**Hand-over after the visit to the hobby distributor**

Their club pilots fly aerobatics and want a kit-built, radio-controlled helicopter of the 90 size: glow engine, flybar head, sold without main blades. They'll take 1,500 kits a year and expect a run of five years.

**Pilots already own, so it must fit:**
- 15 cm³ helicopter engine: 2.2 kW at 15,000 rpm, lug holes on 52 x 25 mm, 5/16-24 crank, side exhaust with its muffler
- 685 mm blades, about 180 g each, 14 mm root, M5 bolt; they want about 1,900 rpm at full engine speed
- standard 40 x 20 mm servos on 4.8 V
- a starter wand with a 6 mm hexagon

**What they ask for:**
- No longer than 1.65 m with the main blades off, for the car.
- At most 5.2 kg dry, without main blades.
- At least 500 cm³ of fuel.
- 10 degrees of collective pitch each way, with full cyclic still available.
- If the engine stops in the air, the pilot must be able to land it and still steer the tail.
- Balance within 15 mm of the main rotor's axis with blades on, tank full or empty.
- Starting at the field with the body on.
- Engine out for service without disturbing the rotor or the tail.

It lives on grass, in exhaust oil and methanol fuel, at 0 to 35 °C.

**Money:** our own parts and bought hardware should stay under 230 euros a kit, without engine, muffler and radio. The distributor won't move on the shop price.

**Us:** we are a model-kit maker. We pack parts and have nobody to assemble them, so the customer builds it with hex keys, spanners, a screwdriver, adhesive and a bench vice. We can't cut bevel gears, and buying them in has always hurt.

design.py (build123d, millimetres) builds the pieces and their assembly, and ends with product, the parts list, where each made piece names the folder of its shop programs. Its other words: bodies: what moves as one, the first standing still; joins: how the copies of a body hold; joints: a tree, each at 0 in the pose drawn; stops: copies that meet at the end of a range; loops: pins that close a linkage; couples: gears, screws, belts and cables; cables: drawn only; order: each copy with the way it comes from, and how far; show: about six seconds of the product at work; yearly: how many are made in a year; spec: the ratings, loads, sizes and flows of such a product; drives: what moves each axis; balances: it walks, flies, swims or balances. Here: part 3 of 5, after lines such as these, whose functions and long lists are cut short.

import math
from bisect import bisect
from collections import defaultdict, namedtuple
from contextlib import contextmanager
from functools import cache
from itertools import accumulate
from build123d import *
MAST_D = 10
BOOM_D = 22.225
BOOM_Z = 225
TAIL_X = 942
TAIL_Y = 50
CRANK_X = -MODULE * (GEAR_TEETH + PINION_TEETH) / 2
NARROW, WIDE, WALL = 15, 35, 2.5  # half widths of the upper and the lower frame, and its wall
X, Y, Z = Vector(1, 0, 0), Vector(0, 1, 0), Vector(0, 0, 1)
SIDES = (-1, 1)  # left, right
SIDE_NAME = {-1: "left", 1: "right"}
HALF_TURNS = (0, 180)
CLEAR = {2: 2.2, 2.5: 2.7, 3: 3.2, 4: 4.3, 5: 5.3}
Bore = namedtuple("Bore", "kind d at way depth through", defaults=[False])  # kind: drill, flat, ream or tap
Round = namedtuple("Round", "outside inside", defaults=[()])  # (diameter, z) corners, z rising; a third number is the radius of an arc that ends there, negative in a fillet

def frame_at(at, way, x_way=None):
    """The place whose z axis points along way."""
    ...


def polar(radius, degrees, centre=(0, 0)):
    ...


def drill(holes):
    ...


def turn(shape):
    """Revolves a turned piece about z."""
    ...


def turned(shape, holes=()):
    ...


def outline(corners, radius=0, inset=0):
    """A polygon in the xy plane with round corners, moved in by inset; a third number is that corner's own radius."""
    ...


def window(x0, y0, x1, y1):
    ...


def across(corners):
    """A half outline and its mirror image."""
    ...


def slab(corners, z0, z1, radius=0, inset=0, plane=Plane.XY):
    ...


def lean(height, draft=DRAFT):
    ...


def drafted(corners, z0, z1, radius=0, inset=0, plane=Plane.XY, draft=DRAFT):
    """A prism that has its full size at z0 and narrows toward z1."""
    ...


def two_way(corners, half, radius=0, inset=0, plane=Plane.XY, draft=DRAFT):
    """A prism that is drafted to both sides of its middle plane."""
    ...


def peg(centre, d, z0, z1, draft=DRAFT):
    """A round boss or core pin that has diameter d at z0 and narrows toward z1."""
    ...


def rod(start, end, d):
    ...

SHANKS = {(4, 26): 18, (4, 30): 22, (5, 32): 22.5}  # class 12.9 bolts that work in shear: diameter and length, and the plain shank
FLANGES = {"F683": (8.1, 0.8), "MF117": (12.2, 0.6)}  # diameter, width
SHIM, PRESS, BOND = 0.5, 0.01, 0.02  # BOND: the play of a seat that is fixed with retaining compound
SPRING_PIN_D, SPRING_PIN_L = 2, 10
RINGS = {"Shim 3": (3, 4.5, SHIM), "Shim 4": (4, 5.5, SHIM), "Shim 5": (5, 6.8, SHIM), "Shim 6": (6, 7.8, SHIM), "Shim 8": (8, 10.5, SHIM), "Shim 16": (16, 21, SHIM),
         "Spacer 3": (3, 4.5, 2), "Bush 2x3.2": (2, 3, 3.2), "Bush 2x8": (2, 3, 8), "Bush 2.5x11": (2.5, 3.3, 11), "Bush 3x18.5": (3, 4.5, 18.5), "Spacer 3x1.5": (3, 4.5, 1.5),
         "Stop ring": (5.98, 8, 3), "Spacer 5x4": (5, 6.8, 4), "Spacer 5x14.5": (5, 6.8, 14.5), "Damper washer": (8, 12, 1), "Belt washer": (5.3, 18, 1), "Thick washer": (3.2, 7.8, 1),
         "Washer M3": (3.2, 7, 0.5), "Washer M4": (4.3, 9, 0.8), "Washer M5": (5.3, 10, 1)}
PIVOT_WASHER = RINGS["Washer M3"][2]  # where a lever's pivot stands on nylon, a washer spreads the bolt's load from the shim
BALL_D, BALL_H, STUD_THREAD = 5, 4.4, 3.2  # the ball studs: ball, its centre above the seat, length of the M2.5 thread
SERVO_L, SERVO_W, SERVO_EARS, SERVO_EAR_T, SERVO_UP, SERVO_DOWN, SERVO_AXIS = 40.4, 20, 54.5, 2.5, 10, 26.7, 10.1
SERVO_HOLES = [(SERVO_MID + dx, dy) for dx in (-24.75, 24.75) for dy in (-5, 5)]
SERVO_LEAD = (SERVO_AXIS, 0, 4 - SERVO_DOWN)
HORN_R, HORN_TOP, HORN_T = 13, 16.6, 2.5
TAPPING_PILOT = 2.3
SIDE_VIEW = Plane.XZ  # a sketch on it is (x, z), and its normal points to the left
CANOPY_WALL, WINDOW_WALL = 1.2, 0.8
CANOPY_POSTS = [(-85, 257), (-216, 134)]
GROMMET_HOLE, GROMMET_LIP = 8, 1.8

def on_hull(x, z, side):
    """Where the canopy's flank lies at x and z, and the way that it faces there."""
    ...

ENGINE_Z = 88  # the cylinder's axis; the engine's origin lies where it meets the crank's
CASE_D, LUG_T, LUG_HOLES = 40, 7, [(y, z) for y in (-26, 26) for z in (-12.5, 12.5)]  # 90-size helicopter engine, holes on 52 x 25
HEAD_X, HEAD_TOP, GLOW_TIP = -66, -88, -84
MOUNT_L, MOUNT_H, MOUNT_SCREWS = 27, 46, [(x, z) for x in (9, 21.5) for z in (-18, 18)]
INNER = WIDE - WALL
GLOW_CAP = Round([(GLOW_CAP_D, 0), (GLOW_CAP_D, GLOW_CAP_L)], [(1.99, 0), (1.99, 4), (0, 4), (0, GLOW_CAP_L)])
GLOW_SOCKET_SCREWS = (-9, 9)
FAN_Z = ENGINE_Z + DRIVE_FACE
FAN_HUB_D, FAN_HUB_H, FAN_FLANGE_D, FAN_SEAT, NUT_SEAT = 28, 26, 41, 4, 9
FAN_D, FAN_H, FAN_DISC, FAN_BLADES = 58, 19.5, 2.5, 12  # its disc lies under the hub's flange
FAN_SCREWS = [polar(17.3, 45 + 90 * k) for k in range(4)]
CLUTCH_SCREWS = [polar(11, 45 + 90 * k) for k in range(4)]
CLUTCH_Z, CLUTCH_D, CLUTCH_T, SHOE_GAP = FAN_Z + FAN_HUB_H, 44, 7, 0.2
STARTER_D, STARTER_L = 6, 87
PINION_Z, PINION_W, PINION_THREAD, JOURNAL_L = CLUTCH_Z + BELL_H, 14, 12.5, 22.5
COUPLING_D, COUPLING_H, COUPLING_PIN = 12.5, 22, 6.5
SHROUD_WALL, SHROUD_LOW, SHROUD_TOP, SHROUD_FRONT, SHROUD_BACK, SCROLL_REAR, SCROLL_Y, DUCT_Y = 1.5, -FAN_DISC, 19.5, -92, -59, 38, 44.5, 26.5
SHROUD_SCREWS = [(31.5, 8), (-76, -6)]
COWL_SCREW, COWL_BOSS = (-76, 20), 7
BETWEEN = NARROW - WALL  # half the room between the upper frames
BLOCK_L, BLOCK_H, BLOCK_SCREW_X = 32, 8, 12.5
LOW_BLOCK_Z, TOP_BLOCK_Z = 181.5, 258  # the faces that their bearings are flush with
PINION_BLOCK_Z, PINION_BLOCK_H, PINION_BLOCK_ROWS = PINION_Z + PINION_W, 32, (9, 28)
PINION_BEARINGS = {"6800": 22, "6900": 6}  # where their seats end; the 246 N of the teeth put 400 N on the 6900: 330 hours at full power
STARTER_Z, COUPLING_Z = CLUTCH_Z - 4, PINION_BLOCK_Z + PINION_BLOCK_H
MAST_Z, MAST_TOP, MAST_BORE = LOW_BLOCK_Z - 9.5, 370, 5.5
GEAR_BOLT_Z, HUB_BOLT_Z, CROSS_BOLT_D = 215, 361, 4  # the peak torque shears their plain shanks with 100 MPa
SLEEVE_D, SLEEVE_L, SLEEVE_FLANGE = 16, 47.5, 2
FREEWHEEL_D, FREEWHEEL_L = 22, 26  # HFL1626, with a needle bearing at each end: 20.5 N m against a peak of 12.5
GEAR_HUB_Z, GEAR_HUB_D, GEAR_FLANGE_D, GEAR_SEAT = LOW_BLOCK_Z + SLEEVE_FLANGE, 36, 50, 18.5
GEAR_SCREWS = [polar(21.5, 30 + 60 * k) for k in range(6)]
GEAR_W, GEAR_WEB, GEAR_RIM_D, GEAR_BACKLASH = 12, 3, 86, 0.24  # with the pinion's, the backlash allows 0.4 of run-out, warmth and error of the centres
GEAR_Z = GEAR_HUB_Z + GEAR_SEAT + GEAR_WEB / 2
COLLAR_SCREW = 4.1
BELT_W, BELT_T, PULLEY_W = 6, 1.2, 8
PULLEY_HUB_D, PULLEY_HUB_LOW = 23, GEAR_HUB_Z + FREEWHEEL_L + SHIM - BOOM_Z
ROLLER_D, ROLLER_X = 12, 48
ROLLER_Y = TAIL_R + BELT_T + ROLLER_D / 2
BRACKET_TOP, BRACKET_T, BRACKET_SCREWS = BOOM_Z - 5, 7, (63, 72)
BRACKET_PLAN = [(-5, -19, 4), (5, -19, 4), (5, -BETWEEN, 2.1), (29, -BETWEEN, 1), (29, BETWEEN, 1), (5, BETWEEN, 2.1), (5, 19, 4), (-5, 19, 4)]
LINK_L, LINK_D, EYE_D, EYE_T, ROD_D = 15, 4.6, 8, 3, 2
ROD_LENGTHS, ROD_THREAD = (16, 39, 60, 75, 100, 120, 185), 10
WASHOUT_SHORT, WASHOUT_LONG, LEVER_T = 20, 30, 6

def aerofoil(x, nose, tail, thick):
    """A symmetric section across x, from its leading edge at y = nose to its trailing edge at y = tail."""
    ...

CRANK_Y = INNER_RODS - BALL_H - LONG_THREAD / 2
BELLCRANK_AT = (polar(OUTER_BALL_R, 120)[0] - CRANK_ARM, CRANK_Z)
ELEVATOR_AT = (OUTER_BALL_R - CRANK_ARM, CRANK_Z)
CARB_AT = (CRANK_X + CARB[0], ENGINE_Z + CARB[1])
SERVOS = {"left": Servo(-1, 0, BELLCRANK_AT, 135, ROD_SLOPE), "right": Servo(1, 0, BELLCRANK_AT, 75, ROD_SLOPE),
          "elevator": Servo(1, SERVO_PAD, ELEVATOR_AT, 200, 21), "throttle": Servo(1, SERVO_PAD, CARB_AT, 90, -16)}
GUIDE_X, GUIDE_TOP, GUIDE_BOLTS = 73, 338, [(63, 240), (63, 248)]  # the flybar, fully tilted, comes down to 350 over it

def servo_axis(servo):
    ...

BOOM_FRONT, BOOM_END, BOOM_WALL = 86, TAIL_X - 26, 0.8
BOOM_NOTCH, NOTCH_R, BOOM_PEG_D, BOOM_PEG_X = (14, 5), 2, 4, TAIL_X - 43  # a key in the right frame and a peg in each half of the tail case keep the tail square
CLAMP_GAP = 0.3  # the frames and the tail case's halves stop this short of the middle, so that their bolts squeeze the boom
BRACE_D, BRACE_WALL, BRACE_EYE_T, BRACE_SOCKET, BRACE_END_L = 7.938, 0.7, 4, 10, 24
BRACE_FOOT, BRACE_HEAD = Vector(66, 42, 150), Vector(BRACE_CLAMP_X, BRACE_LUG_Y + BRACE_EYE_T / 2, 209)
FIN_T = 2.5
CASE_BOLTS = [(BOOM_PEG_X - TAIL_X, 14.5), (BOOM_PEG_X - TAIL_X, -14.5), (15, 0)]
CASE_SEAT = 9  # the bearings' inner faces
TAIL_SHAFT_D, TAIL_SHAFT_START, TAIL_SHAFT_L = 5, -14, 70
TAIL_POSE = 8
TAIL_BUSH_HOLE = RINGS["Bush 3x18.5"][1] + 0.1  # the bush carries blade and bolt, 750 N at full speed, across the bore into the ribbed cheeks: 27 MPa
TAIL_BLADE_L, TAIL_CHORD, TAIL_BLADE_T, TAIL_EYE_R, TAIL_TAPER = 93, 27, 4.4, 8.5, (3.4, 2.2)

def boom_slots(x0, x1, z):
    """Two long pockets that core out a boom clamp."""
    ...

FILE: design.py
def make_tail_blade():
    """Along x from its bolt; the leading edge is on +y. It thins toward the tip."""
    nose, tail = 9, 9 - TAIL_CHORD
    with BuildPart() as blade:
        add(Solid.make_loft([aerofoil(x, nose, tail, thick).outer_wire() for x, thick in zip((0, TAIL_BLADE_L + 1), TAIL_TAPER)], ruled=True))
        add(slab([(1, -6), (12, tail - 1), (TAIL_BLADE_L, tail - 1, 4), (TAIL_BLADE_L, nose + 1, 4), (8, nose + 1), (1, 6)], -3, 3), mode=Mode.INTERSECT)
        Cylinder(TAIL_EYE_R, TAIL_BLADE_T)
        Hole(TAIL_BUSH_HOLE / 2)
    return blade.part


# ---------------------------------------------------------------- Side frames, drawn in side view: y is up and z outward
FLOOR_Z, TRAY_Z, FRAME_TOP = 50, 122, 269
UPPER_FRAME = [(-226, TRAY_Z), (-140, TRAY_Z), (-140, 160), (70, 160), (70, 184), (118, 197, 20), (154, 209), (154, 241), (144, 247, 20), (108, 252, 60), (66, 254, 8), (48, FRAME_TOP, 8),
               (-100, FRAME_TOP, 15), (-152, 242, 15), (-168, 220, 10), (-226, 220, 8)]
LOWER_FRAME = [(-151, FLOOR_Z, 0.8), (86, FLOOR_Z), (83, 131, 10), (74, 139, 8), (73, 170, 20), (82, 186, 12), (98, 192), (98, 208), (54, 208), (54, 172, 6), (-19, 172), (-19, 194), (-84, 194, 6),
               (-100, 174, 8), (-151, 174)]
# Where the rims stop short of the middle plane, and how short
FRAME_GAPS = [([(-160, 40), (100, 40), (100, 58), (-140, 58), (-140, 118), (-160, 118)], 20), (window(60, 56, 100, 154), 29.5), (window(-68, 245, 86, 280), BETWEEN),
              (window(-235, 145, -215, 198), 9), (window(50, 150, 85, 178), 20), (window(BOOM_FRONT - 4, 188, 165, 260), CLAMP_GAP),
              (window(-148, 40, -23.5, 54), INNER)]  # the engine comes out below
LOWER_WINDOWS = [window(-116, 62, -65, 142), [(-46, 112), (-17, 145), (-46, 145)], [(-25, 108), (-4, 138), (-4, 114)], [(-10, 68), (62, 68), (62, 141)]]
LOWER_SLOT, LOWER_RIBS = window(8, 142.5, 16, 145.5), [window(x - 1, 110, x + 1, 160) for x in (-2, 21)]
ENGINE_RIBS, ENGINE_RIB_TOP = (-63, -52), {-1: 192, 1: 142}  # from the engine mount up; on the right they end at the bulge
LOWER_SCREWS = [(6, 161), (26, 161)]
# With the mast drawn, the main gear slides out through this window
GEAR_WINDOW = [(-50, 195.5), (-18, 195.5), (-18, LOW_BLOCK_Z + 1), (22, LOW_BLOCK_Z + 1), (22, 195.5), (52.5, 195.5), (52.5, 211), (56, 211), (56, 233), (-35.5, 233), (-35.5, 212), (-50, 212)]
# A ribbed portal stands over it, and holds the upper mast bearing sideways: 58 N/mm at the head, whose sway then lies at 41 Hz, above the rotor's 32
PORTAL_Y, PORTAL_LOW, PORTAL_HIGH = 32.5, 235.4, 266.6  # its depth, and the inner faces of its two flanges
PORTAL = [(-78, 192), (-50.4, 192), (-50.4, PORTAL_LOW - 2), (56.4, PORTAL_LOW - 2), (56.4, 206), (82, 206), (82, 252.6), (65.5, 253.6, 8), (47.8, PORTAL_HIGH + 2, 8), (-78, PORTAL_HIGH + 2)]
PORTAL_POCKETS = [window(-76, 194.5, -52.4, PORTAL_LOW - 2), window(58.4, 208.5, 80, PORTAL_LOW - 2), [(-76, PORTAL_LOW), (-52.8, PORTAL_LOW), (-76, 265)],
                  [(-50.2, PORTAL_LOW), (-33, PORTAL_LOW), (-21, PORTAL_HIGH), (-74.6, PORTAL_HIGH)], [(-30.8, PORTAL_LOW), (28.8, PORTAL_LOW), (19, PORTAL_HIGH), (-18.8, PORTAL_HIGH)],
                  [(31, PORTAL_LOW), (55, PORTAL_LOW), (47, PORTAL_HIGH), (21.2, PORTAL_HIGH)], [(57.1, PORTAL_LOW), (80, PORTAL_LOW), (80, 250.7), (64.8, 251.6, 10), (49.7, 264.4)]]
CRANK_ROOM = window(-57, PORTAL_LOW - 3, -15.5, PORTAL_HIGH + 0.1)  # here its ribs stay under the bellcrank
CRANK_NOTCH = window(-38, PORTAL_HIGH - 3, -18, PORTAL_HIGH + 4)  # and here its upper flange, which the crank's long arm swings over
SCROLL_BULGE = window(-110, 140.5, -25, 168.5)  # in the right frame
NEST_H, NEST_RIB, NEST_PLAY = 2.5, 1.6, 0.05  # ribs round each block, cross member and the engine mount place them before they are screwed
NESTS = [window(-BLOCK_L / 2, z, BLOCK_L / 2, z + BLOCK_H) for z in (LOW_BLOCK_Z - BLOCK_H, TOP_BLOCK_Z)] + [
    window(CRANK_X - BLOCK_L / 2, PINION_BLOCK_Z, CRANK_X + BLOCK_L / 2, PINION_BLOCK_Z + PINION_BLOCK_H), window(ROLLER_X + 6, BRACKET_TOP - BRACKET_T, ROLLER_X + BRACKET_PLAN[3][0], BRACKET_TOP)]
BOOM_BOLTS = [(x, BOOM_Z + dz) for x in (104, 140) for dz in (-15, 15)]
FRAME_BOLTS = BOOM_BOLTS + [(-217, 208)]
CROSS_MEMBERS, CROSS_MEMBER_D = [(54, 59.5), (62, 164)], 6.35
TANK_MOUNTS = [(2, 104), (73, 125)]
STRUTS_X, STRUT_BOLT_Y, FOOT_Y, FOOT_T = (-140, 70), 40.5, 46, 3.5
TRAY_SCREWS = [(x, y) for x in (-216, -165) for y in (-7, 7)]
TRAY_SEAT = 2  # the floor of the nose is this much thicker, for the tray's screws
SWITCH_AT, SWITCH_BODY, SWITCH_SCREWS = (76, 199), (20, 9), (-14, 14)
POST_L, POST_SPIGOT_D = 37.5, 5.5
SOCKET_D, SOCKET_DEPTH, SOCKET_SLOT = 6.1, 2.3, 6.7  # for the right frame's spigots; the forward one is a slot, as two mouldings never shrink alike
GLOW_SOCKET_AT = (-122, 90)
CABLE_HOLE, CABLE_HOLE_D = (64, 183), 10
CLIPS = [(36, 166.5), (-60, 180), (-135, 166.5)]  # the leads run along the outside of the right frame
MAST_BLOCK_SCREWS = [[(x, z) for x in (-BLOCK_SCREW_X, BLOCK_SCREW_X)] for z in (LOW_BLOCK_Z - BLOCK_H / 2, TOP_BLOCK_Z + BLOCK_H / 2)]
PINION_BLOCK_SCREWS = [(CRANK_X + x, PINION_BLOCK_Z + z) for x in (-BLOCK_SCREW_X, BLOCK_SCREW_X) for z in PINION_BLOCK_ROWS]
ROLLER_BRACKET_SCREWS = [(x, BRACKET_TOP - BRACKET_T / 2) for x in BRACKET_SCREWS]
UPPER_SCREWS = MAST_BLOCK_SCREWS[0] + MAST_BLOCK_SCREWS[1] + PINION_BLOCK_SCREWS + ROLLER_BRACKET_SCREWS
ENGINE_SCREWS, ENGINE_BOSS = [(CRANK_X + x, ENGINE_Z + z) for x, z in MOUNT_SCREWS], 1.5
COWL_SCREW_AT = (CRANK_X + COWL_SCREW[0], ENGINE_Z + COWL_SCREW[1])
FAN_SHROUD_SCREWS = [(CRANK_X + x, FAN_Z + z) for x, z in SHROUD_SCREWS]
CRANK_RIB_TOP = CRANK_Y - LEVER_T / 2 - SHIM
CRANK_BOSS_TOP = CRANK_RIB_TOP - PIVOT_WASHER
FRAME_HOLES = ([Bore("drill", CLEAR[3], (x, FLOOR_Z - 1, STRUT_BOLT_Y), Y, FOOT_T + 2, True) for x in STRUTS_X]
               + [Bore("drill", TAPPING_PILOT, (x, TRAY_Z - 1, y), Y, WALL + TRAY_SEAT + 2, True) for x, y in TRAY_SCREWS if y > 0])


def post_foot(at):
    """The height of the boss that brings a canopy post up to its grommet."""
    return max(round(on_hull(*at, 1)[0].Y - CANOPY_WALL - GROMMET_LIP - POST_L, 1), NARROW)


def servo_ears(servo):
    x, z = servo_axis(servo)
    return [(x + dx, z + dz) for dx, dz in SERVO_HOLES]


def bulge_room():
    return drafted(SCROLL_BULGE, 0, SCROLL_Y + 0.5, 4, WALL)


def frame_room(side):
    """What the mould's core forms: the inside, the gaps in the rims, and the seats of the boom and of the elevator shaft's bearing."""
    floor_raised = [(x, z + TRAY_SEAT * (z == TRAY_Z), *rest) for x, z, *rest in UPPER_FRAME]
    with BuildPart() as room:
        add([drafted(floor_raised, 0, BETWEEN, 3, WALL), drafted(LOWER_FRAME, 0, INNER, 3, WALL)])
        add(drafted(window(BOOM_FRONT, BOOM_Z - 13.2, 160, BOOM_Z + 13.2), BETWEEN, 0, 1), mode=Mode.SUBTRACT)
        add([drafted(corners, 0, deep, 1) for corners, deep in FRAME_GAPS])
        add([rod((BOOM_FRONT, BOOM_Z, 0), (165, BOOM_Z, 0), BOOM_D), rod((BOOM_FRONT - 2, BOOM_Z, 0), (BOOM_FRONT, BOOM_Z, 0), BOOM_D - 1.6)])
        add(peg(ELEVATOR_AT, 11, 0, NARROW, 0))
        if side > 0:
            add(bulge_room())
    return room.part


def nest(corners, wall, radius=0):
    """A low rib on the inside of a wall, round what it places, with a lead-in."""
    top = wall - NEST_H
    with BuildPart() as rib:
        add(slab(corners, top, wall, radius, -NEST_PLAY - NEST_RIB))
        add([slab(corners, top, wall, radius, -NEST_PLAY), drafted(corners, top, top + 1, radius, -NEST_PLAY - 0.6, draft=45)], mode=Mode.SUBTRACT)
    return rib.part


def round_nest(at):
    top, d = INNER - NEST_H, CROSS_MEMBER_D + 2 * NEST_PLAY
    with BuildPart() as rib:
        add(peg(at, d + 2 * NEST_RIB, top, INNER, 0))
        add([peg(at, d, top, INNER, 0), peg(at, d + 1.2, top, top + 1, 45)], mode=Mode.SUBTRACT)
    return rib.part


def engine_guide():
    """Two rails that the engine mount slides up between, and their stop, which sets the clutch in its bell."""
    half, top, low = MOUNT_L / 2 + NEST_PLAY, ENGINE_Z + MOUNT_H / 2 + NEST_PLAY, FLOOR_Z + 5
    rail = [(half, top), (half, low + 6), (half + 0.6, low), (half + NEST_RIB, low), (half + NEST_RIB, top + NEST_RIB)]
    return slab([(CRANK_X + MOUNT_L / 2 + x, z) for x, z in across(rail)], INNER - NEST_RIB, INNER)


def strut_foot(x):
    """A shelf between two gussets."""
    low = FLOOR_Z + lean(WIDE)
    half = [(7.8, low + FOOT_T), (7.8, low + 10), (10, low + 10), (10, low)]
    with BuildPart() as foot:
        add(drafted([(x + dx, z) for dx, z in across(half)], WIDE, FOOT_Y))
        add(slab([(FLOOR_Z, WIDE), (low + 10, WIDE), (low + FOOT_T + 1, FOOT_Y), (FLOOR_Z, FOOT_Y)], x - 11, x + 11, plane=Plane.YZ), mode=Mode.INTERSECT)
    return foot.part


def nose_gusset():
    """It holds the nose, which carries the radio, sideways."""
    low, front, rear = TRAY_Z + lean(NARROW), -210, LOWER_FRAME[0][0] + 1
    with BuildPart() as gusset:
        add(drafted(window(front, low, rear, low + WALL), NARROW, WIDE))
        add(slab([(front, NARROW), (rear, NARROW), (rear, WIDE - 0.5), (front, NARROW + 1)], -TRAY_Z - 5, 5 - TRAY_Z, plane=SIDE_VIEW), mode=Mode.INTERSECT)
    return gusset.part


def make_frame(side, holes=FRAME_HOLES):
    servos = [servo for servo in SERVOS.values() if servo.side == side]
    through = lambda places, d: [peg(at, d, -3, WIDE + 10, 0) for at in places]
    brace, sole = (BRACE_FOOT.X, BRACE_FOOT.Z), FLOOR_Z + lean(WIDE)
    with BuildPart() as frame:
        add([drafted(UPPER_FRAME, 0, NARROW, 3), drafted(LOWER_FRAME, 0, WIDE, 3)])
        # ribs outside
        add(drafted(PORTAL, NARROW, PORTAL_Y, 1))
        add([drafted(corners, PORTAL_Y, NARROW, 1) for corners in PORTAL_POCKETS] + [drafted(corners, PORTAL_Y, CRANK_RIB_TOP, 1) for corners in (CRANK_ROOM, CRANK_NOTCH)], mode=Mode.SUBTRACT)
        add([drafted(corners, WIDE, WIDE + 4, 0.8) for corners in LOWER_RIBS] + [drafted(window(x - 1, 104, x + 1, ENGINE_RIB_TOP[side]), WIDE, WIDE + 6, 0.8) for x in ENGINE_RIBS])
        add([drafted(window(STRUTS_X[0] + 9, sole, STRUTS_X[1] - 9, sole + WALL), WIDE, WIDE + 4), *map(strut_foot, STRUTS_X), nose_gusset()])
        add([slab(corners, INNER, WIDE, 4) for corners in LOWER_WINDOWS] + [slab(LOWER_SLOT, INNER, WIDE, 1.4)], mode=Mode.SUBTRACT)
        if side > 0:
            add(drafted(SCROLL_BULGE, INNER, SCROLL_Y + 0.5 + WALL, 4))
        add(frame_room(side), mode=Mode.SUBTRACT)
        # ribs and bosses inside
        add([*(nest(corners, BETWEEN) for corners in NESTS), *map(round_nest, CROSS_MEMBERS), engine_guide()])
        add(slab(window(-18, LOW_BLOCK_Z - 1, 18, LOW_BLOCK_Z + 2), BETWEEN - NEST_H, BETWEEN), mode=Mode.SUBTRACT)  # the lower block's nest is open under the gear
        add([peg(at, 8, BETWEEN, CLAMP_GAP * (at in BOOM_BOLTS)) for at in FRAME_BOLTS] + [peg(at, 9, BETWEEN, 0) for at in CANOPY_POSTS])
        add([peg(ELEVATOR_AT, 15, BETWEEN, NARROW - 5, 0), *(peg(at, 7, INNER, INNER - 3, 0) for at in [brace, *LOWER_SCREWS])])
        add([peg(at, 6, BETWEEN, BETWEEN - 5) for servo in servos if not servo.pad for at in servo_ears(servo)])
        # bosses outside
        add([peg(BELLCRANK_AT, 8.5, NARROW, CRANK_BOSS_TOP), peg(ELEVATOR_AT, 15, NARROW, NARROW + 1.2), peg(brace, 7.5, WIDE, BRACE_FOOT.Y - BRACE_EYE_T / 2)])
        add([peg(at, 6.5, NARROW, NARROW + servo.pad) for servo in servos if servo.pad for at in servo_ears(servo)])
        add([peg(at, 8, NARROW - 1, post_foot(at), 0) for at in CANOPY_POSTS] + [peg(at, 10, WIDE, WIDE + ENGINE_BOSS, 0) for at in ENGINE_SCREWS])
        # windows and pockets
        add(slab(GEAR_WINDOW, BETWEEN - NEST_H, NARROW, 1.5), mode=Mode.SUBTRACT)
        for x, z in map(servo_axis, servos):
            add(slab(window(x + SERVO_AXIS - SERVO_L, z - SERVO_W / 2, x + SERVO_AXIS, z + SERVO_W / 2), BETWEEN, NARROW, 0.5, -0.25), mode=Mode.SUBTRACT)
        add(boom_slots(BOOM_FRONT + 2.5, 151, BOOM_Z), mode=Mode.SUBTRACT)
        # two spigots on the right half find the left one
        if side > 0:
            (x, z), (long, high), (notch, key) = SWITCH_AT, SWITCH_BODY, BOOM_NOTCH
            add([peg(at, 6, 0, -2, 0) for at in CANOPY_POSTS])
            add(slab(window(BOOM_FRONT + 2, BOOM_Z - key / 2, BOOM_FRONT + notch - 4, BOOM_Z + key / 2), BOOM_D / 2 - 1.5, BOOM_D / 2 + 1, NOTCH_R, 0.05))
            add(slab(window(x - long / 2, z - high / 2, x + long / 2, z + high / 2), INNER, WIDE, 0.5, -0.25), mode=Mode.SUBTRACT)
            add([peg((x + dx, z), 4.8, INNER, INNER - 3) for dx in SWITCH_SCREWS])
            add(through([(x + dx, z) for dx in SWITCH_SCREWS] + [(GLOW_SOCKET_AT[0], GLOW_SOCKET_AT[1] + dz) for dz in GLOW_SOCKET_SCREWS], 1.7), mode=Mode.SUBTRACT)
            add(through([CABLE_HOLE], CABLE_HOLE_D), mode=Mode.SUBTRACT)
        else:
            aft, forward = map(Vector, CANOPY_POSTS)
            with BuildSketch(Plane(aft, x_dir=forward - aft, z_dir=Z)):
                Circle(SOCKET_D / 2)
                with Locations(((forward - aft).length, 0)):
                    SlotOverall(SOCKET_SLOT, SOCKET_D)
            extrude(amount=SOCKET_DEPTH, mode=Mode.SUBTRACT)
        # holes; the long ones open out toward their mouths
        add([peg(at, 3.55, -2, BETWEEN) for at in FRAME_BOLTS + CANOPY_POSTS] + [peg(BELLCRANK_AT, 3.5, CRANK_BOSS_TOP, BETWEEN)], mode=Mode.SUBTRACT)
        add(through(FRAME_BOLTS + CANOPY_POSTS + GUIDE_BOLTS + UPPER_SCREWS + CROSS_MEMBERS + FAN_SHROUD_SCREWS + [BELLCRANK_AT, COWL_SCREW_AT], CLEAR[3]), mode=Mode.SUBTRACT)
        add(through(ENGINE_SCREWS, CLEAR[4]) + through(TANK_MOUNTS, 6) + through([ELEVATOR_AT], 9) + [peg(ELEVATOR_AT, 11, 0, NARROW, 0)], mode=Mode.SUBTRACT)
        add(through([brace, *LOWER_SCREWS], TAPPING_PILOT) + through([(0, TOP_BLOCK_Z - COLLAR_SCREW)], 4.5), mode=Mode.SUBTRACT)
        add([peg(at, TAPPING_PILOT + 0.1, NARROW + servo.pad, BETWEEN - 5 * (not servo.pad)) for servo in servos for at in servo_ears(servo)], mode=Mode.SUBTRACT)
        drill(holes)
        if side > 0:
            mirror(about=Plane.XY, mode=Mode.REPLACE)
    return frame.part


def tapped_ends(length):
    return [Bore("tap", 3, (0, 0, 0), Z, 10), Bore("tap", 3, (0, 0, length), -Z, 10)]


CROSS_MEMBER = Round([(CROSS_MEMBER_D, 0), (CROSS_MEMBER_D, 2 * INNER)]), tapped_ends(2 * INNER)
POST_END = POST_L + 2 * GROMMET_LIP + CANOPY_WALL  # the canopy's grommets hang on the posts' spigots, and the thumb screws seat on them
CANOPY_POST = Round([(7.938, 0), (7.938, POST_L), (POST_SPIGOT_D, POST_L), (POST_SPIGOT_D, POST_END)]), tapped_ends(POST_END)

# ---------------------------------------------------------------- Tank
# The tank is blown along its length, so its neck is at the front, on a shoulder that stands back to let the fan pass
SHOULDER_X, NECK_END, NECK_Z, NECK_D = -6, -16, 124, 20
TANK = [(NECK_END + 1, 64, 24), (126, 64, 22), (146, 102, 60), (150, 148, 18), (SHOULDER_X, 148, 10), (SHOULDER_X, 111, 6), (NECK_END + 1, 100, 12)]
TANK_HALF, TANK_WALL, TANK_EDGE, DIMPLE = 28, 2.5, 9, 4  # about 570 cm3; blowing may thin the wall to 0.7 at its worst spot
STOPPER_AT = frame_at((NECK_END, 0, NECK_Z), -X, Y)  # its nipples point to the left
MOUNT_PAD_D, MOUNT_PAD_H = 13, INNER - TANK_HALF + DIMPLE + 0.3  # squeezed by 0.3
TANK_MOUNT = Round([(MOUNT_PAD_D, -MOUNT_PAD_H), (MOUNT_PAD_D, 0), (6.2, 0), (6.2, WALL + 0.5)], [(3, -MOUNT_PAD_H), (3, WALL + 0.5)])
PICKUP = Round([(6, 0), (9, 2), (9, 9), (6, 11)], [(2.4, 0), (2.4, 11)])
PICKUP_AT = Vector(95, 0, TANK[0][1] + TANK_WALL + 4.55)


def tank_body(wall=0):
    """Drawn in side view, and made smaller all round by wall."""
    r, top = MOUNT_PAD_D / 2, -SHOULDER_X
    dimple = [(-r, 1), (r + 5, 1), (r + 5, 0), (r - 0.45, 0, 1), (r - 0.6, -DIMPLE, 0.6), (-r, -DIMPLE)]
    neck = [(-NECK_D, top - 8), (NECK_D - 3, top - 8), (NECK_D - 3, top - 1), (NECK_D / 2, top - 1, 3), (NECK_D / 2, wall - NECK_END), (-NECK_D, wall - NECK_END)]
    about_y = lambda corners, inset: Solid.revolve(Face(outline(corners, inset=inset)).split(Plane.YZ, Keep.TOP), 360, Axis.Y)
    with BuildPart() as body:
        add(two_way(TANK, TANK_HALF - wall, inset=wall, draft=1))
        fillet(body.faces().sort_by(Axis.Z)[0].edges() + body.faces().sort_by(Axis.Z)[-1].edges(), TANK_EDGE - wall)
        add(Pos(0, NECK_Z, 0) * Rot(0, 0, 90) * about_y(neck, wall))
        add([Pos(*at, side * (TANK_HALF + 0.1)) * Rot(side * 90, 0, 0) * about_y(dimple, -wall) for at in TANK_MOUNTS for side in SIDES], mode=Mode.SUBTRACT)
    return body.part


def make_tank():
    with BuildPart() as tank:
        add(tank_body())
        add(tank_body(TANK_WALL), mode=Mode.SUBTRACT)
    return tank.part


def make_tank_stopper():
    """A rubber bung with two elbow nipples; the lower one goes on to the pickup, the upper one to the roof."""
    bore = NECK_D - 2 * TANK_WALL + 1.2  # the rubber between its tubes and the neck is squeezed by a fifth
    with BuildPart() as stopper:
        turn(Round([(bore - 3, -9), (bore, -6), (bore, 0), (NECK_D + 2, 0), (NECK_D + 2, 2)]))
        for side in SIDES:
            add([rod((0, side * 3.5, -14), (0, side * 3.5, 7), 3.8), rod((0, side * 3.5, 5), (-11, side * 3.5, 5), 3.2)])
            add([rod((0, side * 3.5, -14), (0, side * 3.5, 6), 2.2), rod((0, side * 3.5, 5), (-11, side * 3.5, 5), 1.8)], mode=Mode.SUBTRACT)
    return stopper.part


# ---------------------------------------------------------------- Landing gear
SKID_Y, SKID_Z, SKID_D, SKID_WALL = 95, 8, 7.938, 0.9
SKID_END, SKID_KNEE, SKID_RISE, SKID_BEND_R, SKID_TIP = 103, -216, 38, 40, 42
STRUT_W, STRUT_T, STRUT_WALL, STRUT_RAKE, STRUT_EYE_D = 20, 9, 2.8, 24, 14  # a channel of tough nylon, open to the rear
STRUT_TOP, STRUT_DRAFT = FLOOR_Z - 0.09, 0.7
STRUT_OUTSIDE = [(54, STRUT_TOP + lean(54), 30), (84, 35, 40), (SKID_Y + 3.5, SKID_Z + 5.5)]  # it follows the frames' draft
STRUT_INSIDE = [(52, STRUT_TOP - STRUT_T, 24), (78, 28.3, 30), (SKID_Y - 3.5, SKID_Z + 3)]

STRUT_BAYS = [(1, 17), (19, STRUT_BOLT_Y - 4.5), (STRUT_BOLT_Y - 2, STRUT_BOLT_Y + 2), (STRUT_BOLT_Y + 4.5, 63), (65, SKID_Y)]  # between its cross ribs
STRUT_EDGE = [(-STRUT_RAKE - 0.4, 0), (-STRUT_RAKE + 0.4, 16), (0, STRUT_TOP - 4.7), (0, 80)]
SKID_SCREW_WAY = 25  # the set screws lean outward by this
STRUT_HOLES = [Bore("drill", CLEAR[3], (0, side * STRUT_BOLT_Y, STRUT_TOP + 1), -Z, STRUT_T + 2, True) for side in SIDES]
STRUT_HOLES += [Bore("tap", 3, (-STRUT_RAKE, *polar(9, 90 - side * SKID_SCREW_WAY, (side * SKID_Y, SKID_Z))), (0, *polar(-1, 90 - side * SKID_SCREW_WAY)), 6, True) for side in SIDES]
STOP_D, STOP_WALL, STOP_L = 2 * SKID_Z, 4.3, 18
SKID_CAP = Round([(SKID_D - 2 * SKID_WALL - 0.4, -6), (SKID_D - 2 * SKID_WALL - 0.06, -5), (SKID_D - 2 * SKID_WALL - 0.06, 0), (SKID_D + 0.4, 0), (SKID_D + 0.4, 1.5), (5, 3)],
                 [(3.4, -6), (3.2, 1), (0, 1), (0, 3)])


def ahead_of_strut(shift):
    """All that lies ahead of the strut's raked middle, moved aft by shift."""
    edge = [(STRUT_EDGE[0][0], -20), *STRUT_EDGE]
    return slab([(x + shift, z) for x, z in edge] + [(-80, 80), (-80, -20)], -130, 130, plane=SIDE_VIEW)


def along_strut(corners, inset=0):
    """A prism that is drafted from aft forward, and has its given size under the bolts."""
    return drafted(corners, STRUT_W, -STRUT_RAKE - STRUT_W, inset=inset - lean(STRUT_W, STRUT_DRAFT), plane=Plane.YZ, draft=STRUT_DRAFT)


def strut_arch(inset=0):
    outside = across(STRUT_OUTSIDE)
    return along_strut(outside[:3] + [(0, STRUT_TOP)] + outside[3:] + across(STRUT_INSIDE)[::-1], inset)


def strut_pockets():
    with BuildPart() as pockets:
        add([along_strut(window(side * start, SKID_Z + STRUT_EYE_D / 2, side * end, 60)) for start, end in STRUT_BAYS for side in SIDES])
        add(strut_arch(STRUT_WALL), mode=Mode.INTERSECT)
        add(ahead_of_strut(3.5 - STRUT_W / 2), mode=Mode.SUBTRACT)
    return pockets.part


def make_strut(holes=STRUT_HOLES):
    """An arch with an eye at each foot, cut to its rake."""
    long = STRUT_RAKE + 2 * STRUT_W
    eyes = [Plane((STRUT_W, side * SKID_Y, SKID_Z), z_dir=-X).location for side in SIDES]
    with BuildPart() as strut:
        add([strut_arch(), *(at * peg((0, 0), STRUT_EYE_D + 1, 0, long) for at in eyes)])
        add(ahead_of_strut(STRUT_W / 2), mode=Mode.INTERSECT)
        add([ahead_of_strut(-STRUT_W / 2), strut_pockets()], mode=Mode.SUBTRACT)
        add([at * peg((0, 0), SKID_D + 0.6, long, STRUT_W) for at in eyes], mode=Mode.SUBTRACT)
        drill(holes)
    return strut.part


SKID_NOSE = Vector(SKID_KNEE - SKID_TIP * math.cos(math.radians(SKID_RISE)), 0, SKID_TIP * math.sin(math.radians(SKID_RISE)))


def make_skid():
    with BuildPart() as skid:
        with BuildLine() as path:
            FilletPolyline((SKID_END, 0, 0), (SKID_KNEE, 0, 0), SKID_NOSE, radius=SKID_BEND_R)
        with BuildSketch(Plane.YZ.offset(SKID_END)):
            Circle(SKID_D / 2)
            Circle(SKID_D / 2 - SKID_WALL, mode=Mode.SUBTRACT)
        sweep(path=path.wire())
    return skid.part


# ---------------------------------------------------------------- Radio tray and radio
TRAY = [(-345, -23), (-262, -23), (-226, -15), (-156, -15), (-156, 15), (-226, 15), (-262, 23), (-345, 23)]
TRAY_T, TRAY_WALL, TRAY_FRONT, TRAY_DEEP = 2.5, 2, 14, 26  # a box that is open below; its walls deepen toward the frames, so that it rings at 50 Hz with the pack
TRAY_RIBS = (-298, -262, -224, -208, -173)
BATTERY_X, BATTERY, BATTERY_R = -321, (46, 46, 44), 10.5  # four sub-C cells, far forward to balance the tail
RECEIVER_X, RECEIVER = -243, (28, 44, 15)
GYRO_AT, GYRO = Pos(-196, 0, UPPER_FRAME[-1][1]), (27, 27, 19)  # on top of the frames, where they are stiff
TAPE = 1.5
TAPE_PAD = (26, 26, TAPE)
PLUG, PLUG_DEEP = (8, 2.6, 14), 7
CHARGE_PLUG = Vector(-160, -8, 8)
SOCKETS_Y = [-14 + 4 * k for k in range(8)]
BATTERY_SOCKET = frame_at((BATTERY[0] / 2 - PLUG_DEEP, 8, 32.5), X, Y)
GYRO_SOCKET = frame_at((GYRO[0] / 2 - PLUG_DEEP, 6, GYRO[2] / 2), X, Y)


def make_tray():
    front, rear = TRAY[0][0], TRAY[3][0]
    with BuildPart() as tray:
        add(drafted(TRAY, 0, -TRAY_DEEP, 4))
        add(drafted(TRAY, -TRAY_DEEP, -TRAY_T, 4, TRAY_WALL), mode=Mode.SUBTRACT)
        with BuildPart():
            add([drafted(window(x - 1, -30, x + 1, 30), -TRAY_T, -TRAY_DEEP) for x in TRAY_RIBS])
            add(drafted(TRAY, 0, -TRAY_DEEP, 4, TRAY_WALL / 2), mode=Mode.INTERSECT)
        side_view = [(front - 1, 1), (front - 1, -TRAY_FRONT), (TRAY_RIBS[0], -TRAY_FRONT), (TRAY_RIBS[2], -TRAY_DEEP + 0.5), (TRAY_RIBS[3], -TRAY_DEEP + 0.5), (rear + 1, -TRAY_FRONT), (rear + 1, 1)]
        add(slab(side_view, -30, 30, plane=SIDE_VIEW), mode=Mode.INTERSECT)
        with Locations(*TRAY_SCREWS):
            Hole(CLEAR[3] / 2)
    return tray.part


def make_box(size, radius=2):
    """A cased unit or a pad, standing on z = 0."""
    with BuildPart() as box:
        with BuildSketch():
            RectangleRounded(size[0], size[1], radius)
        extrude(amount=size[2])
    return box.part


def make_battery():
    long, wide, high = BATTERY
    with BuildPart() as pack:
        add(slab(window(-wide / 2, 0, wide / 2, high), -long / 2, long / 2, BATTERY_R, plane=Plane.YZ))
        add(BATTERY_SOCKET * keyed_plug(0, PLUG_DEEP), mode=Mode.SUBTRACT)
    return pack.part


def make_strap():
    """Round the pack and the tray under it."""
    y, top = BATTERY[1] / 2, TAPE + BATTERY[2]
    loop = across([(y, top, BATTERY_R), (y, -TRAY_FRONT, 0.4)])
    with BuildPart() as strap:
        add(slab(loop, -6, 6, inset=-1.2, plane=Plane.YZ))
        add(slab(loop, -6, 6, plane=Plane.YZ), mode=Mode.SUBTRACT)
    return strap.part


def make_gyro():
    with BuildPart() as gyro:
        add(make_box(GYRO))
        add(GYRO_SOCKET * keyed_plug(0, PLUG_DEEP), mode=Mode.SUBTRACT)
    return gyro.part


def make_cable_clip():
    """Its pad lies on z = 0; five leads lie side by side under its tongue."""
    with BuildPart() as clip:
        add(slab([(-6, 0), (5, 0), (5, 1), (-4.8, 1), (-4.8, 3.2), (4.3, 3.2), (4.3, 1.9), (5, 1.9), (5, 4.2, 0.6), (-6, 4.2, 1.2)], -5, 5, plane=Plane.YZ))
    return clip.part


def keyed_plug(low, high):
    """A three-pole servo plug, keyed by two cut corners."""
    x, y = PLUG[0] / 2, PLUG[1] / 2
    return slab([(-x, -y), (x, -y), (x, y - 0.7), (x - 0.7, y), (0.7 - x, y), (-x, y - 0.7)], low, high)


def make_plug():
    with BuildPart() as plug:
        add(keyed_plug(0, PLUG[2]))
    return plug.part


def make_receiver():
    with BuildPart() as receiver:
        add(make_box(RECEIVER))
        add([Pos(6, y, 0) * keyed_plug(RECEIVER[2] - PLUG_DEEP, RECEIVER[2]) for y in SOCKETS_Y], mode=Mode.SUBTRACT)
    return receiver.part


def make_switch():
    long, high = SWITCH_BODY
    with BuildPart() as switch:
        add([slab(window(-long / 2 - 7.5, -high / 2 - 1, long / 2 + 7.5, high / 2 + 1), 0, 1.5, 2), slab(window(-long / 2, -high / 2, long / 2, high / 2), -12, 0), slab(window(-5, -2.5, 0, 2.5), 1.5, 6, 0.5)])
        with Locations(*[(x, 0) for x in SWITCH_SCREWS]):
            Hole(1.2)
    return switch.part


def make_grommet(hole, wall, bore, lip=1.5):
    """The outer face of the wall is z = 0."""
    low, high = -wall - GROMMET_LIP, GROMMET_LIP
    return turned(Round([(hole + 2 * lip, low), (hole + 2 * lip, -wall), (hole, -wall), (hole, 0), (hole + 3, 0), (hole + 3, high)], [(bore, low), (bore, high)]))


def make_thumb_screw():
    return turned(Round([(3, -8), (3, 0), (11, 0), (11, 2), (8, 3.5)]))


# ---------------------------------------------------------------- Putting it together
# Every screw, stud and thread that has no lock nut is set with thread-locking fluid; the link rods grip in their nylon ends, and are turned to set their length.
PLACES, BODIES, BOUGHT, LEADS = defaultdict(list), {"frame": []}, {}, {}
JOINS, JOINTS, LOOPS, STEPS = [], [], [], [[]]
FRAME, SIDE, FLIP = "frame", SIDE_VIEW.location, Rot(180, 0, 0)
ARMS = list(zip("AB", (Rot(0, 0, a) for a in HALF_TURNS)))  # the two halves of a rotor


def xyz(vector):
    return [round(c, 4) + 0.0 for c in Vector(vector)]


def point(at, x=0, y=0, z=0):
    return (at * Pos(x, y, z)).position


def way_of(at, way=Z):
    return point(at, *way) - at.position


def place(name, at, body=FRAME):
    """Enters a copy of a piece, and gives its name."""
    PLACES[name].append(at)
    copy = f"{name}-{len(PLACES[name])}"
    BODIES.setdefault(body, []).append(copy)
    return copy


def step(copies, way=None, travel=0, **how):
    STEPS[-1].append({"put": list(copies), **({"from": xyz(way), "travel": round(travel, 1)} if way else {}), **how})


def put(name, at, body=FRAME, way=None, travel=0, **how):
    copy = place(name, at, body)
    step([copy], way, travel, **how)
    return copy


@contextmanager
def group(name, way=None, travel=0, **how):
    """What is put inside is built aside, and then fitted as one."""
    STEPS.append([])
    yield
    steps = STEPS.pop()
    STEPS[-1].append({"group": name, "steps": steps})
    step(["@" + name], way, travel, **how)


def join(kind, one, *others):
    JOINS.extend([one, other, kind] for other in others)


def joint(kind, body, on, at, axis, name=None, **more):
    JOINTS.append({"name": name or body, "type": kind, "on": on, "moves": body, "at": xyz(at), "axis": xyz(axis), **more})


def fastener(name, standard, at, way, body, travel, x_way=None):
    BOUGHT[name] = {"bought": standard}
    return put(name, frame_at(at, way, x_way), body, way, travel)


def screw(d, length, at, way, body=FRAME):
    return fastener(f"Cap screw M{d}x{length}", f"ISO4762 M{d}x{length}", at, way, body, length + 2)


def tapping(d, length, at, way):
    return fastener(f"Tapping screw {d}x{length}", f"TAPPING {d}x{length}", at, way, FRAME, length + 2)


def set_screw(d, tip, way, body=FRAME):
    return fastener(f"Set screw M{d}x4", f"ISO4026 M{d}x4", Vector(tip) + way * 4, way, body, 8)


def bolt(d, length, at, way, grip, body=FRAME, washer=False):
    """A cap screw or shank bolt whose head bears at `at`, with a lock nut, on a washer or not, behind what it clamps."""
    if (d, length) in SHANKS:
        put(f"Shank bolt M{d}x{length}", frame_at(at, way), body, way, length + 2)
    else:
        screw(d, length, at, way, body)
    if washer:
        ring(f"Washer M{d}", Vector(at) - way * grip, -way, body, length - grip + 1)
        grip += RINGS[f"Washer M{d}"][2]
    fastener(f"Lock nut M{d}", f"ISO10511 M{d}", Vector(at) - way * grip, -way, body, length - grip + 1)


def ring(name, at, way, body, travel=15):
    """A shim, washer or spacer that stands on `at`."""
    return put(name, frame_at(at, way), body, way, travel)


def stud(at, way, body, name="Ball stud"):
    """Screws in a ball stud; gives its body, the ball's centre and its axis."""
    put(name, frame_at(at, way), body, way, 6)
    return body, Vector(at) + way * BALL_H, way


def spring_pin(shaft, centre, way, body):
    join("press", shaft, put("Spring pin", frame_at(centre + way * SPRING_PIN_L / 2, way), body, way, 15))


def bearing(size, at, way, inner_body, outer_body, seat, travel=15, fit="press"):
    """Pushes a ball bearing into its seat from `way`, until it stands on `at`; gives the inner ring."""
    rings = [place(f"Bearing {size} {part}", frame_at(at, way), body) for part, body in (("inner", inner_body), ("outer", outer_body))]
    step(rings, way, travel)
    join(fit, seat, rings[1])
    return rings[0]


def thrust_bearing(size, at, way, shaft_body, housing_body, travel):
    step([place(f"Thrust {size} {part}", frame_at(at, way), body) for part, body in (("washer", housing_body), ("race", shaft_body))], way, travel)


def pivot_bearings(at, way, on, body, arm, size="683"):
    """Two bearings back to back in a lever that stands on `at`: bonded in metal, flanged in plastic."""
    for side in SIDES:
        bearing(size, at + way * LEVER_T / 2, way * side, on, body, arm, fit="press" if size in FLANGES else "glue")
    joint("hinge", body, on, at, way)


def link_place(ball, toward):
    _, centre, axis = ball
    along = (toward - centre).normalized()
    return frame_at(centre, axis - along * axis.dot(along), along)


def ball_joints(body, one, other):
    joint("ball", body, one[0], one[1], (other[1] - one[1]).normalized())
    LOOPS.append({"type": "ball", "between": [body, other[0]], "at": xyz(other[1])})


def link_rod(body, one, other, travel=12):
    """A threaded rod with a ball link at each end, snapped onto two balls."""
    run = other[1] - one[1]
    along, length = run.normalized(), min(ROD_LENGTHS, key=lambda length: abs(run.length - LINK_L - length))
    with group(body, (one[2] + other[2]).normalized(), travel):
        put(f"Rod {length}", frame_at(one[1] + along * (run.length - length) / 2, along), body)
        put("Ball link", link_place(one, other[1]), body, -along, 12)
        put("Ball link", link_place(other, one[1]), body, along, 12)
    ball_joints(body, one, other)


SERVO_RATINGS = {"Swash": (0.9, 400), "Throttle": (0.3, 300), "Tail": (0.35, 1000)}  # stall torque, of which a servo holds a third for long, and degrees a second


def fit_servo(name, at, way, along, slope, swing, sides):
    """A servo on its four screws, its horn across `slope`; gives the balls on the horn."""
    case, horn, body = frame_at(at, way, along), frame_at(at, way, slope), f"{name} horn"
    kind = "Swash" if len(sides) == 2 else name.title()
    parts, (stall, speed) = [place(f"{kind} servo", case), place(f"{kind} horn", horn, body)], SERVO_RATINGS[kind]
    step(parts, way, SERVO_DOWN + 5)
    for hole in SERVO_HOLES:
        tapping(2.9, 9.5, point(case, *hole, SERVO_EAR_T), way)
    LEADS[name] = point(case, *SERVO_LEAD)
    joint("hinge", body, FRAME, at, Y, f"{name} servo", range=swing)
    DRIVES.append({"joint": f"{name} servo", "by": parts, "rated": round(stall / 3, 2), "peak": stall, "speed": speed})
    balls = []
    for arm in (slope.cross(Y) * side for side in sides):
        seat = Vector(at) + way * HORN_TOP + arm * HORN_R
        put("Nut M2.5", frame_at(seat - way * HORN_T, -way, arm), body, arm, 8)
        balls.append(stud(seat, way, body, "Long stud"))
    return balls


DRIVES = [{"joint": "rotor", "by": ["Crankcase-1", "Crankshaft-1"], "rated": 11, "peak": 12.5, "speed": 11400}]  # 2.2 kW at 15,000 rpm, through 95 : 12
ENGINE = Pos(CRANK_X, 0, ENGINE_Z)


def on_crank(z):
    return Pos(CRANK_X, 0, z)


def frame_screws(side, places, length=8, y=NARROW):
    for x, z in places:
        screw(3, length, (x, side * y, z), Y * side)


def fit_engine():
    """It slides up into the closed chassis: the fan into its shroud, the clutch into its bell."""
    with group("engine", -Z, 135):
        step([place("Crankcase", ENGINE), place("Cylinder head", ENGINE), place("Crankshaft", ENGINE, "crank"),
              place("Throttle barrel", frame_at((CARB_AT[0], 0, CARB_AT[1]), Y, slope_of(SERVOS["throttle"])), "throttle")])
        put("Engine mount", ENGINE, FRAME, X, 30)
        for y, z in LUG_HOLES:
            screw(4, 16, point(ENGINE, -LUG_T, y, z), -X)
        with group("fan", Z, 25):
            put("Fan hub", on_crank(FAN_Z), "crank")
            put("Fan", on_crank(FAN_Z - FAN_DISC), "crank", -Z, 25)
            for at in FAN_SCREWS:
                screw(3, 6, point(on_crank(FAN_Z - FAN_DISC), *at), -Z, "crank")
        put("Crank nut", on_crank(FAN_Z + NUT_SEAT), "crank", Z, 25)
        join("press", put("Clutch", on_crank(CLUTCH_Z), "crank", Z, 10), put("Starter one-way bearing", on_crank(STARTER_Z), "crank", Z, 15))
        for at in CLUTCH_SCREWS:
            screw(3, 12, point(on_crank(CLUTCH_Z), *at, CLUTCH_T), Z, "crank")
        put("Cylinder cowl", ENGINE, FRAME, -X, 70)
        join("press", "Cylinder head-1", put("Glow cap", frame_at(point(ENGINE, GLOW_TIP + GLOW_CAP.inside[1][1]), -X), FRAME, -X, 15))
    for side in SIDES:
        for x, z in ENGINE_SCREWS:
            seat = Vector(x, side * (WIDE + ENGINE_BOSS), z)
            ring("Washer M4", seat, Y * side, FRAME, 5)
            screw(4, 12, seat + Y * side * RINGS["Washer M4"][2], Y * side)
        tapping(2.9, 9.5, (COWL_SCREW_AT[0], side * WIDE, COWL_SCREW_AT[1]), Y * side)
    joint("hinge", "crank", FRAME, ENGINE.position, Z)
    joint("hinge", "throttle", FRAME, (CARB_AT[0], 0, CARB_AT[1]), Y)


def fit_bell():
    with group("bell", -Y, 70):
        block = put("Pinion block", on_crank(PINION_BLOCK_Z))
        rings = [bearing(size, on_crank(PINION_BLOCK_Z + deep).position, -Z, "bell", FRAME, block, deep + 5, "glue") for size, deep in PINION_BEARINGS.items()]
        join("glue", put("Pinion", on_crank(PINION_Z), "bell", -Z, JOURNAL_L + 5), *rings)
        join("glue", put("Clutch bell", on_crank(CLUTCH_Z), "bell", -Z, 15), put("Clutch liner", on_crank(CLUTCH_Z), "bell", -Z, 10))
        with group("starter shaft", Z, STARTER_L):
            shaft = put("Starter shaft", on_crank(STARTER_Z), "starter")
            join("press", shaft, put("Stop ring", on_crank(COUPLING_Z - 8), "starter", Z, 25))
        join("press", shaft, bearing("686", on_crank(COUPLING_Z - 5).position, Z, "starter", FRAME, block, 20, "glue"))
        put("Starter coupling", on_crank(COUPLING_Z), "starter", Z, 15)
        spring_pin(shaft, on_crank(COUPLING_Z + COUPLING_PIN).position, Y, "starter")
    for body in ("bell", "starter"):
        joint("hinge", body, FRAME, ENGINE.position, Z)


def fit_mast_blocks():
    """Gives their bearings' inner rings."""
    rings = []
    for name, z, turned_over, way, screws in zip(("lower block", "upper block"), (LOW_BLOCK_Z, TOP_BLOCK_Z), (FLIP, Rot()), (-Z, Z), MAST_BLOCK_SCREWS):
        with group(name, -Y, 50):
            rings.append(bearing("6800", Z * z + way * 5, -way, "rotor", FRAME, put("Mast block", Pos(0, 0, z) * turned_over)))
        frame_screws(1, screws)
    return rings


def fit_roller(side):
    body, middle = f"{SIDE_NAME[side]} roller", Vector(ROLLER_X, side * ROLLER_Y, BOOM_Z)
    with group(body, Y * side, 30):
        pivot_bearings(middle - Z * 3, Z, FRAME, body, put("Belt roller", Pos(middle), body))
        ring("Spacer 3", middle - Z * 3, -Z, FRAME, 3)
    screw(3, 14, middle + Z * 3, Z)


def fit_mast(rings):
    """The gear slides in through the left frame, and the slack belt is lifted over its pulley; the mast comes down through it."""
    up = lambda z: Vector(0, 0, z)
    with group("main gear", path=[[0, 0, 1.2], [3, 0, 0], [0, -90, 0]]):
        put("Sleeve", Pos(up(LOW_BLOCK_Z)), "rotor")
        with group("gear hub", Z, SLEEVE_L):
            join("press", put("Gear hub", Pos(up(GEAR_HUB_Z)), "gear"), put("Freewheel", Pos(up(GEAR_HUB_Z)), "gear", Z, FREEWHEEL_L + 2))
            put("Main gear", Pos(up(GEAR_Z)), "gear", Z, 20)
            for at in GEAR_SCREWS:
                screw(3, 8, (*at, GEAR_Z + GEAR_WEB / 2), Z, "gear")
        ring("Shim 16", up(GEAR_HUB_Z + FREEWHEEL_L), Z, "rotor", 25)
        put("Drive pulley", Pos(up(BOOM_Z)), "rotor", Z, 25)
    put("Mast collar", Pos(up(TOP_BLOCK_Z)) * FLIP, "rotor", path=[[30, 0, 0], [0, 0, 45]])
    join("press", put("Mast", Pos(up(MAST_Z)), "rotor", Z, 100), *rings)
    bolt(CROSS_BOLT_D, 30, (0, -PULLEY_HUB_D / 2, GEAR_BOLT_Z), -Y, PULLEY_HUB_D, "rotor")
    for side in SIDES:
        set_screw(4, (0, side * MAST_D / 2, TOP_BLOCK_Z - COLLAR_SCREW), Y * side, "rotor")
    joint("hinge", "rotor", FRAME, up(MAST_Z), -Z)
    joint("hinge", "gear", FRAME, up(MAST_Z), -Z)


TAIL = Pos(TAIL_X, TAIL_Y, BOOM_Z) * Rot(0, TAIL_POSE, 0) * Rot(-90, 0, 0)


def on_boom(x):
    return frame_at((x, 0, BOOM_Z), X, Y)


def on_tail_shaft(y):
    return Vector(TAIL_X, y, BOOM_Z)


def fit_tail_case():
    """The shaft goes through the belt's loop before the case closes over it."""
    along = lambda y: frame_at(on_tail_shaft(y), Y, X)
    with group("tail shaft", -Y, TAIL_SHAFT_L):
        shaft = put("Tail shaft", along(TAIL_SHAFT_START), "tail rotor")
        put("Tail pulley", along(0), "tail rotor", -Y, 25)
        spring_pin(shaft, on_tail_shaft(0), X, "tail rotor")
    ring("Belt washer", on_tail_shaft(PULLEY_W / 2), Y, "tail rotor", 60)
    for side in SIDES:
        ring("Spacer 5x4", on_tail_shaft(side * (PULLEY_W / 2 + 1)), Y * side, "tail rotor", 60)
    for side in SIDES:
        with group(f"{SIDE_NAME[side]} tail case", Y * side, 65):
            case = put(f"Tail case {SIDE_NAME[side]}", Pos(on_tail_shaft(0)) * SIDE)
            join("press", shaft, bearing("685", on_tail_shaft(side * (CASE_SEAT + 5)), -Y * side, "tail rotor", FRAME, case))
        join("clamp", case, "Boom-1")
    put("Vertical fin", Pos(0, -NARROW - FIN_T / 2, 0) * SIDE, FRAME, -Y, 10)
    for (x, z), fin in zip(CASE_BOLTS, (FIN_T, FIN_T, 0)):
        bolt(3, 40 if fin else 35, (TAIL_X + x, -NARROW - fin, BOOM_Z + z), -Y, 2 * NARROW + fin)
    joint("hinge", "tail rotor", FRAME, on_tail_shaft(0), Y)
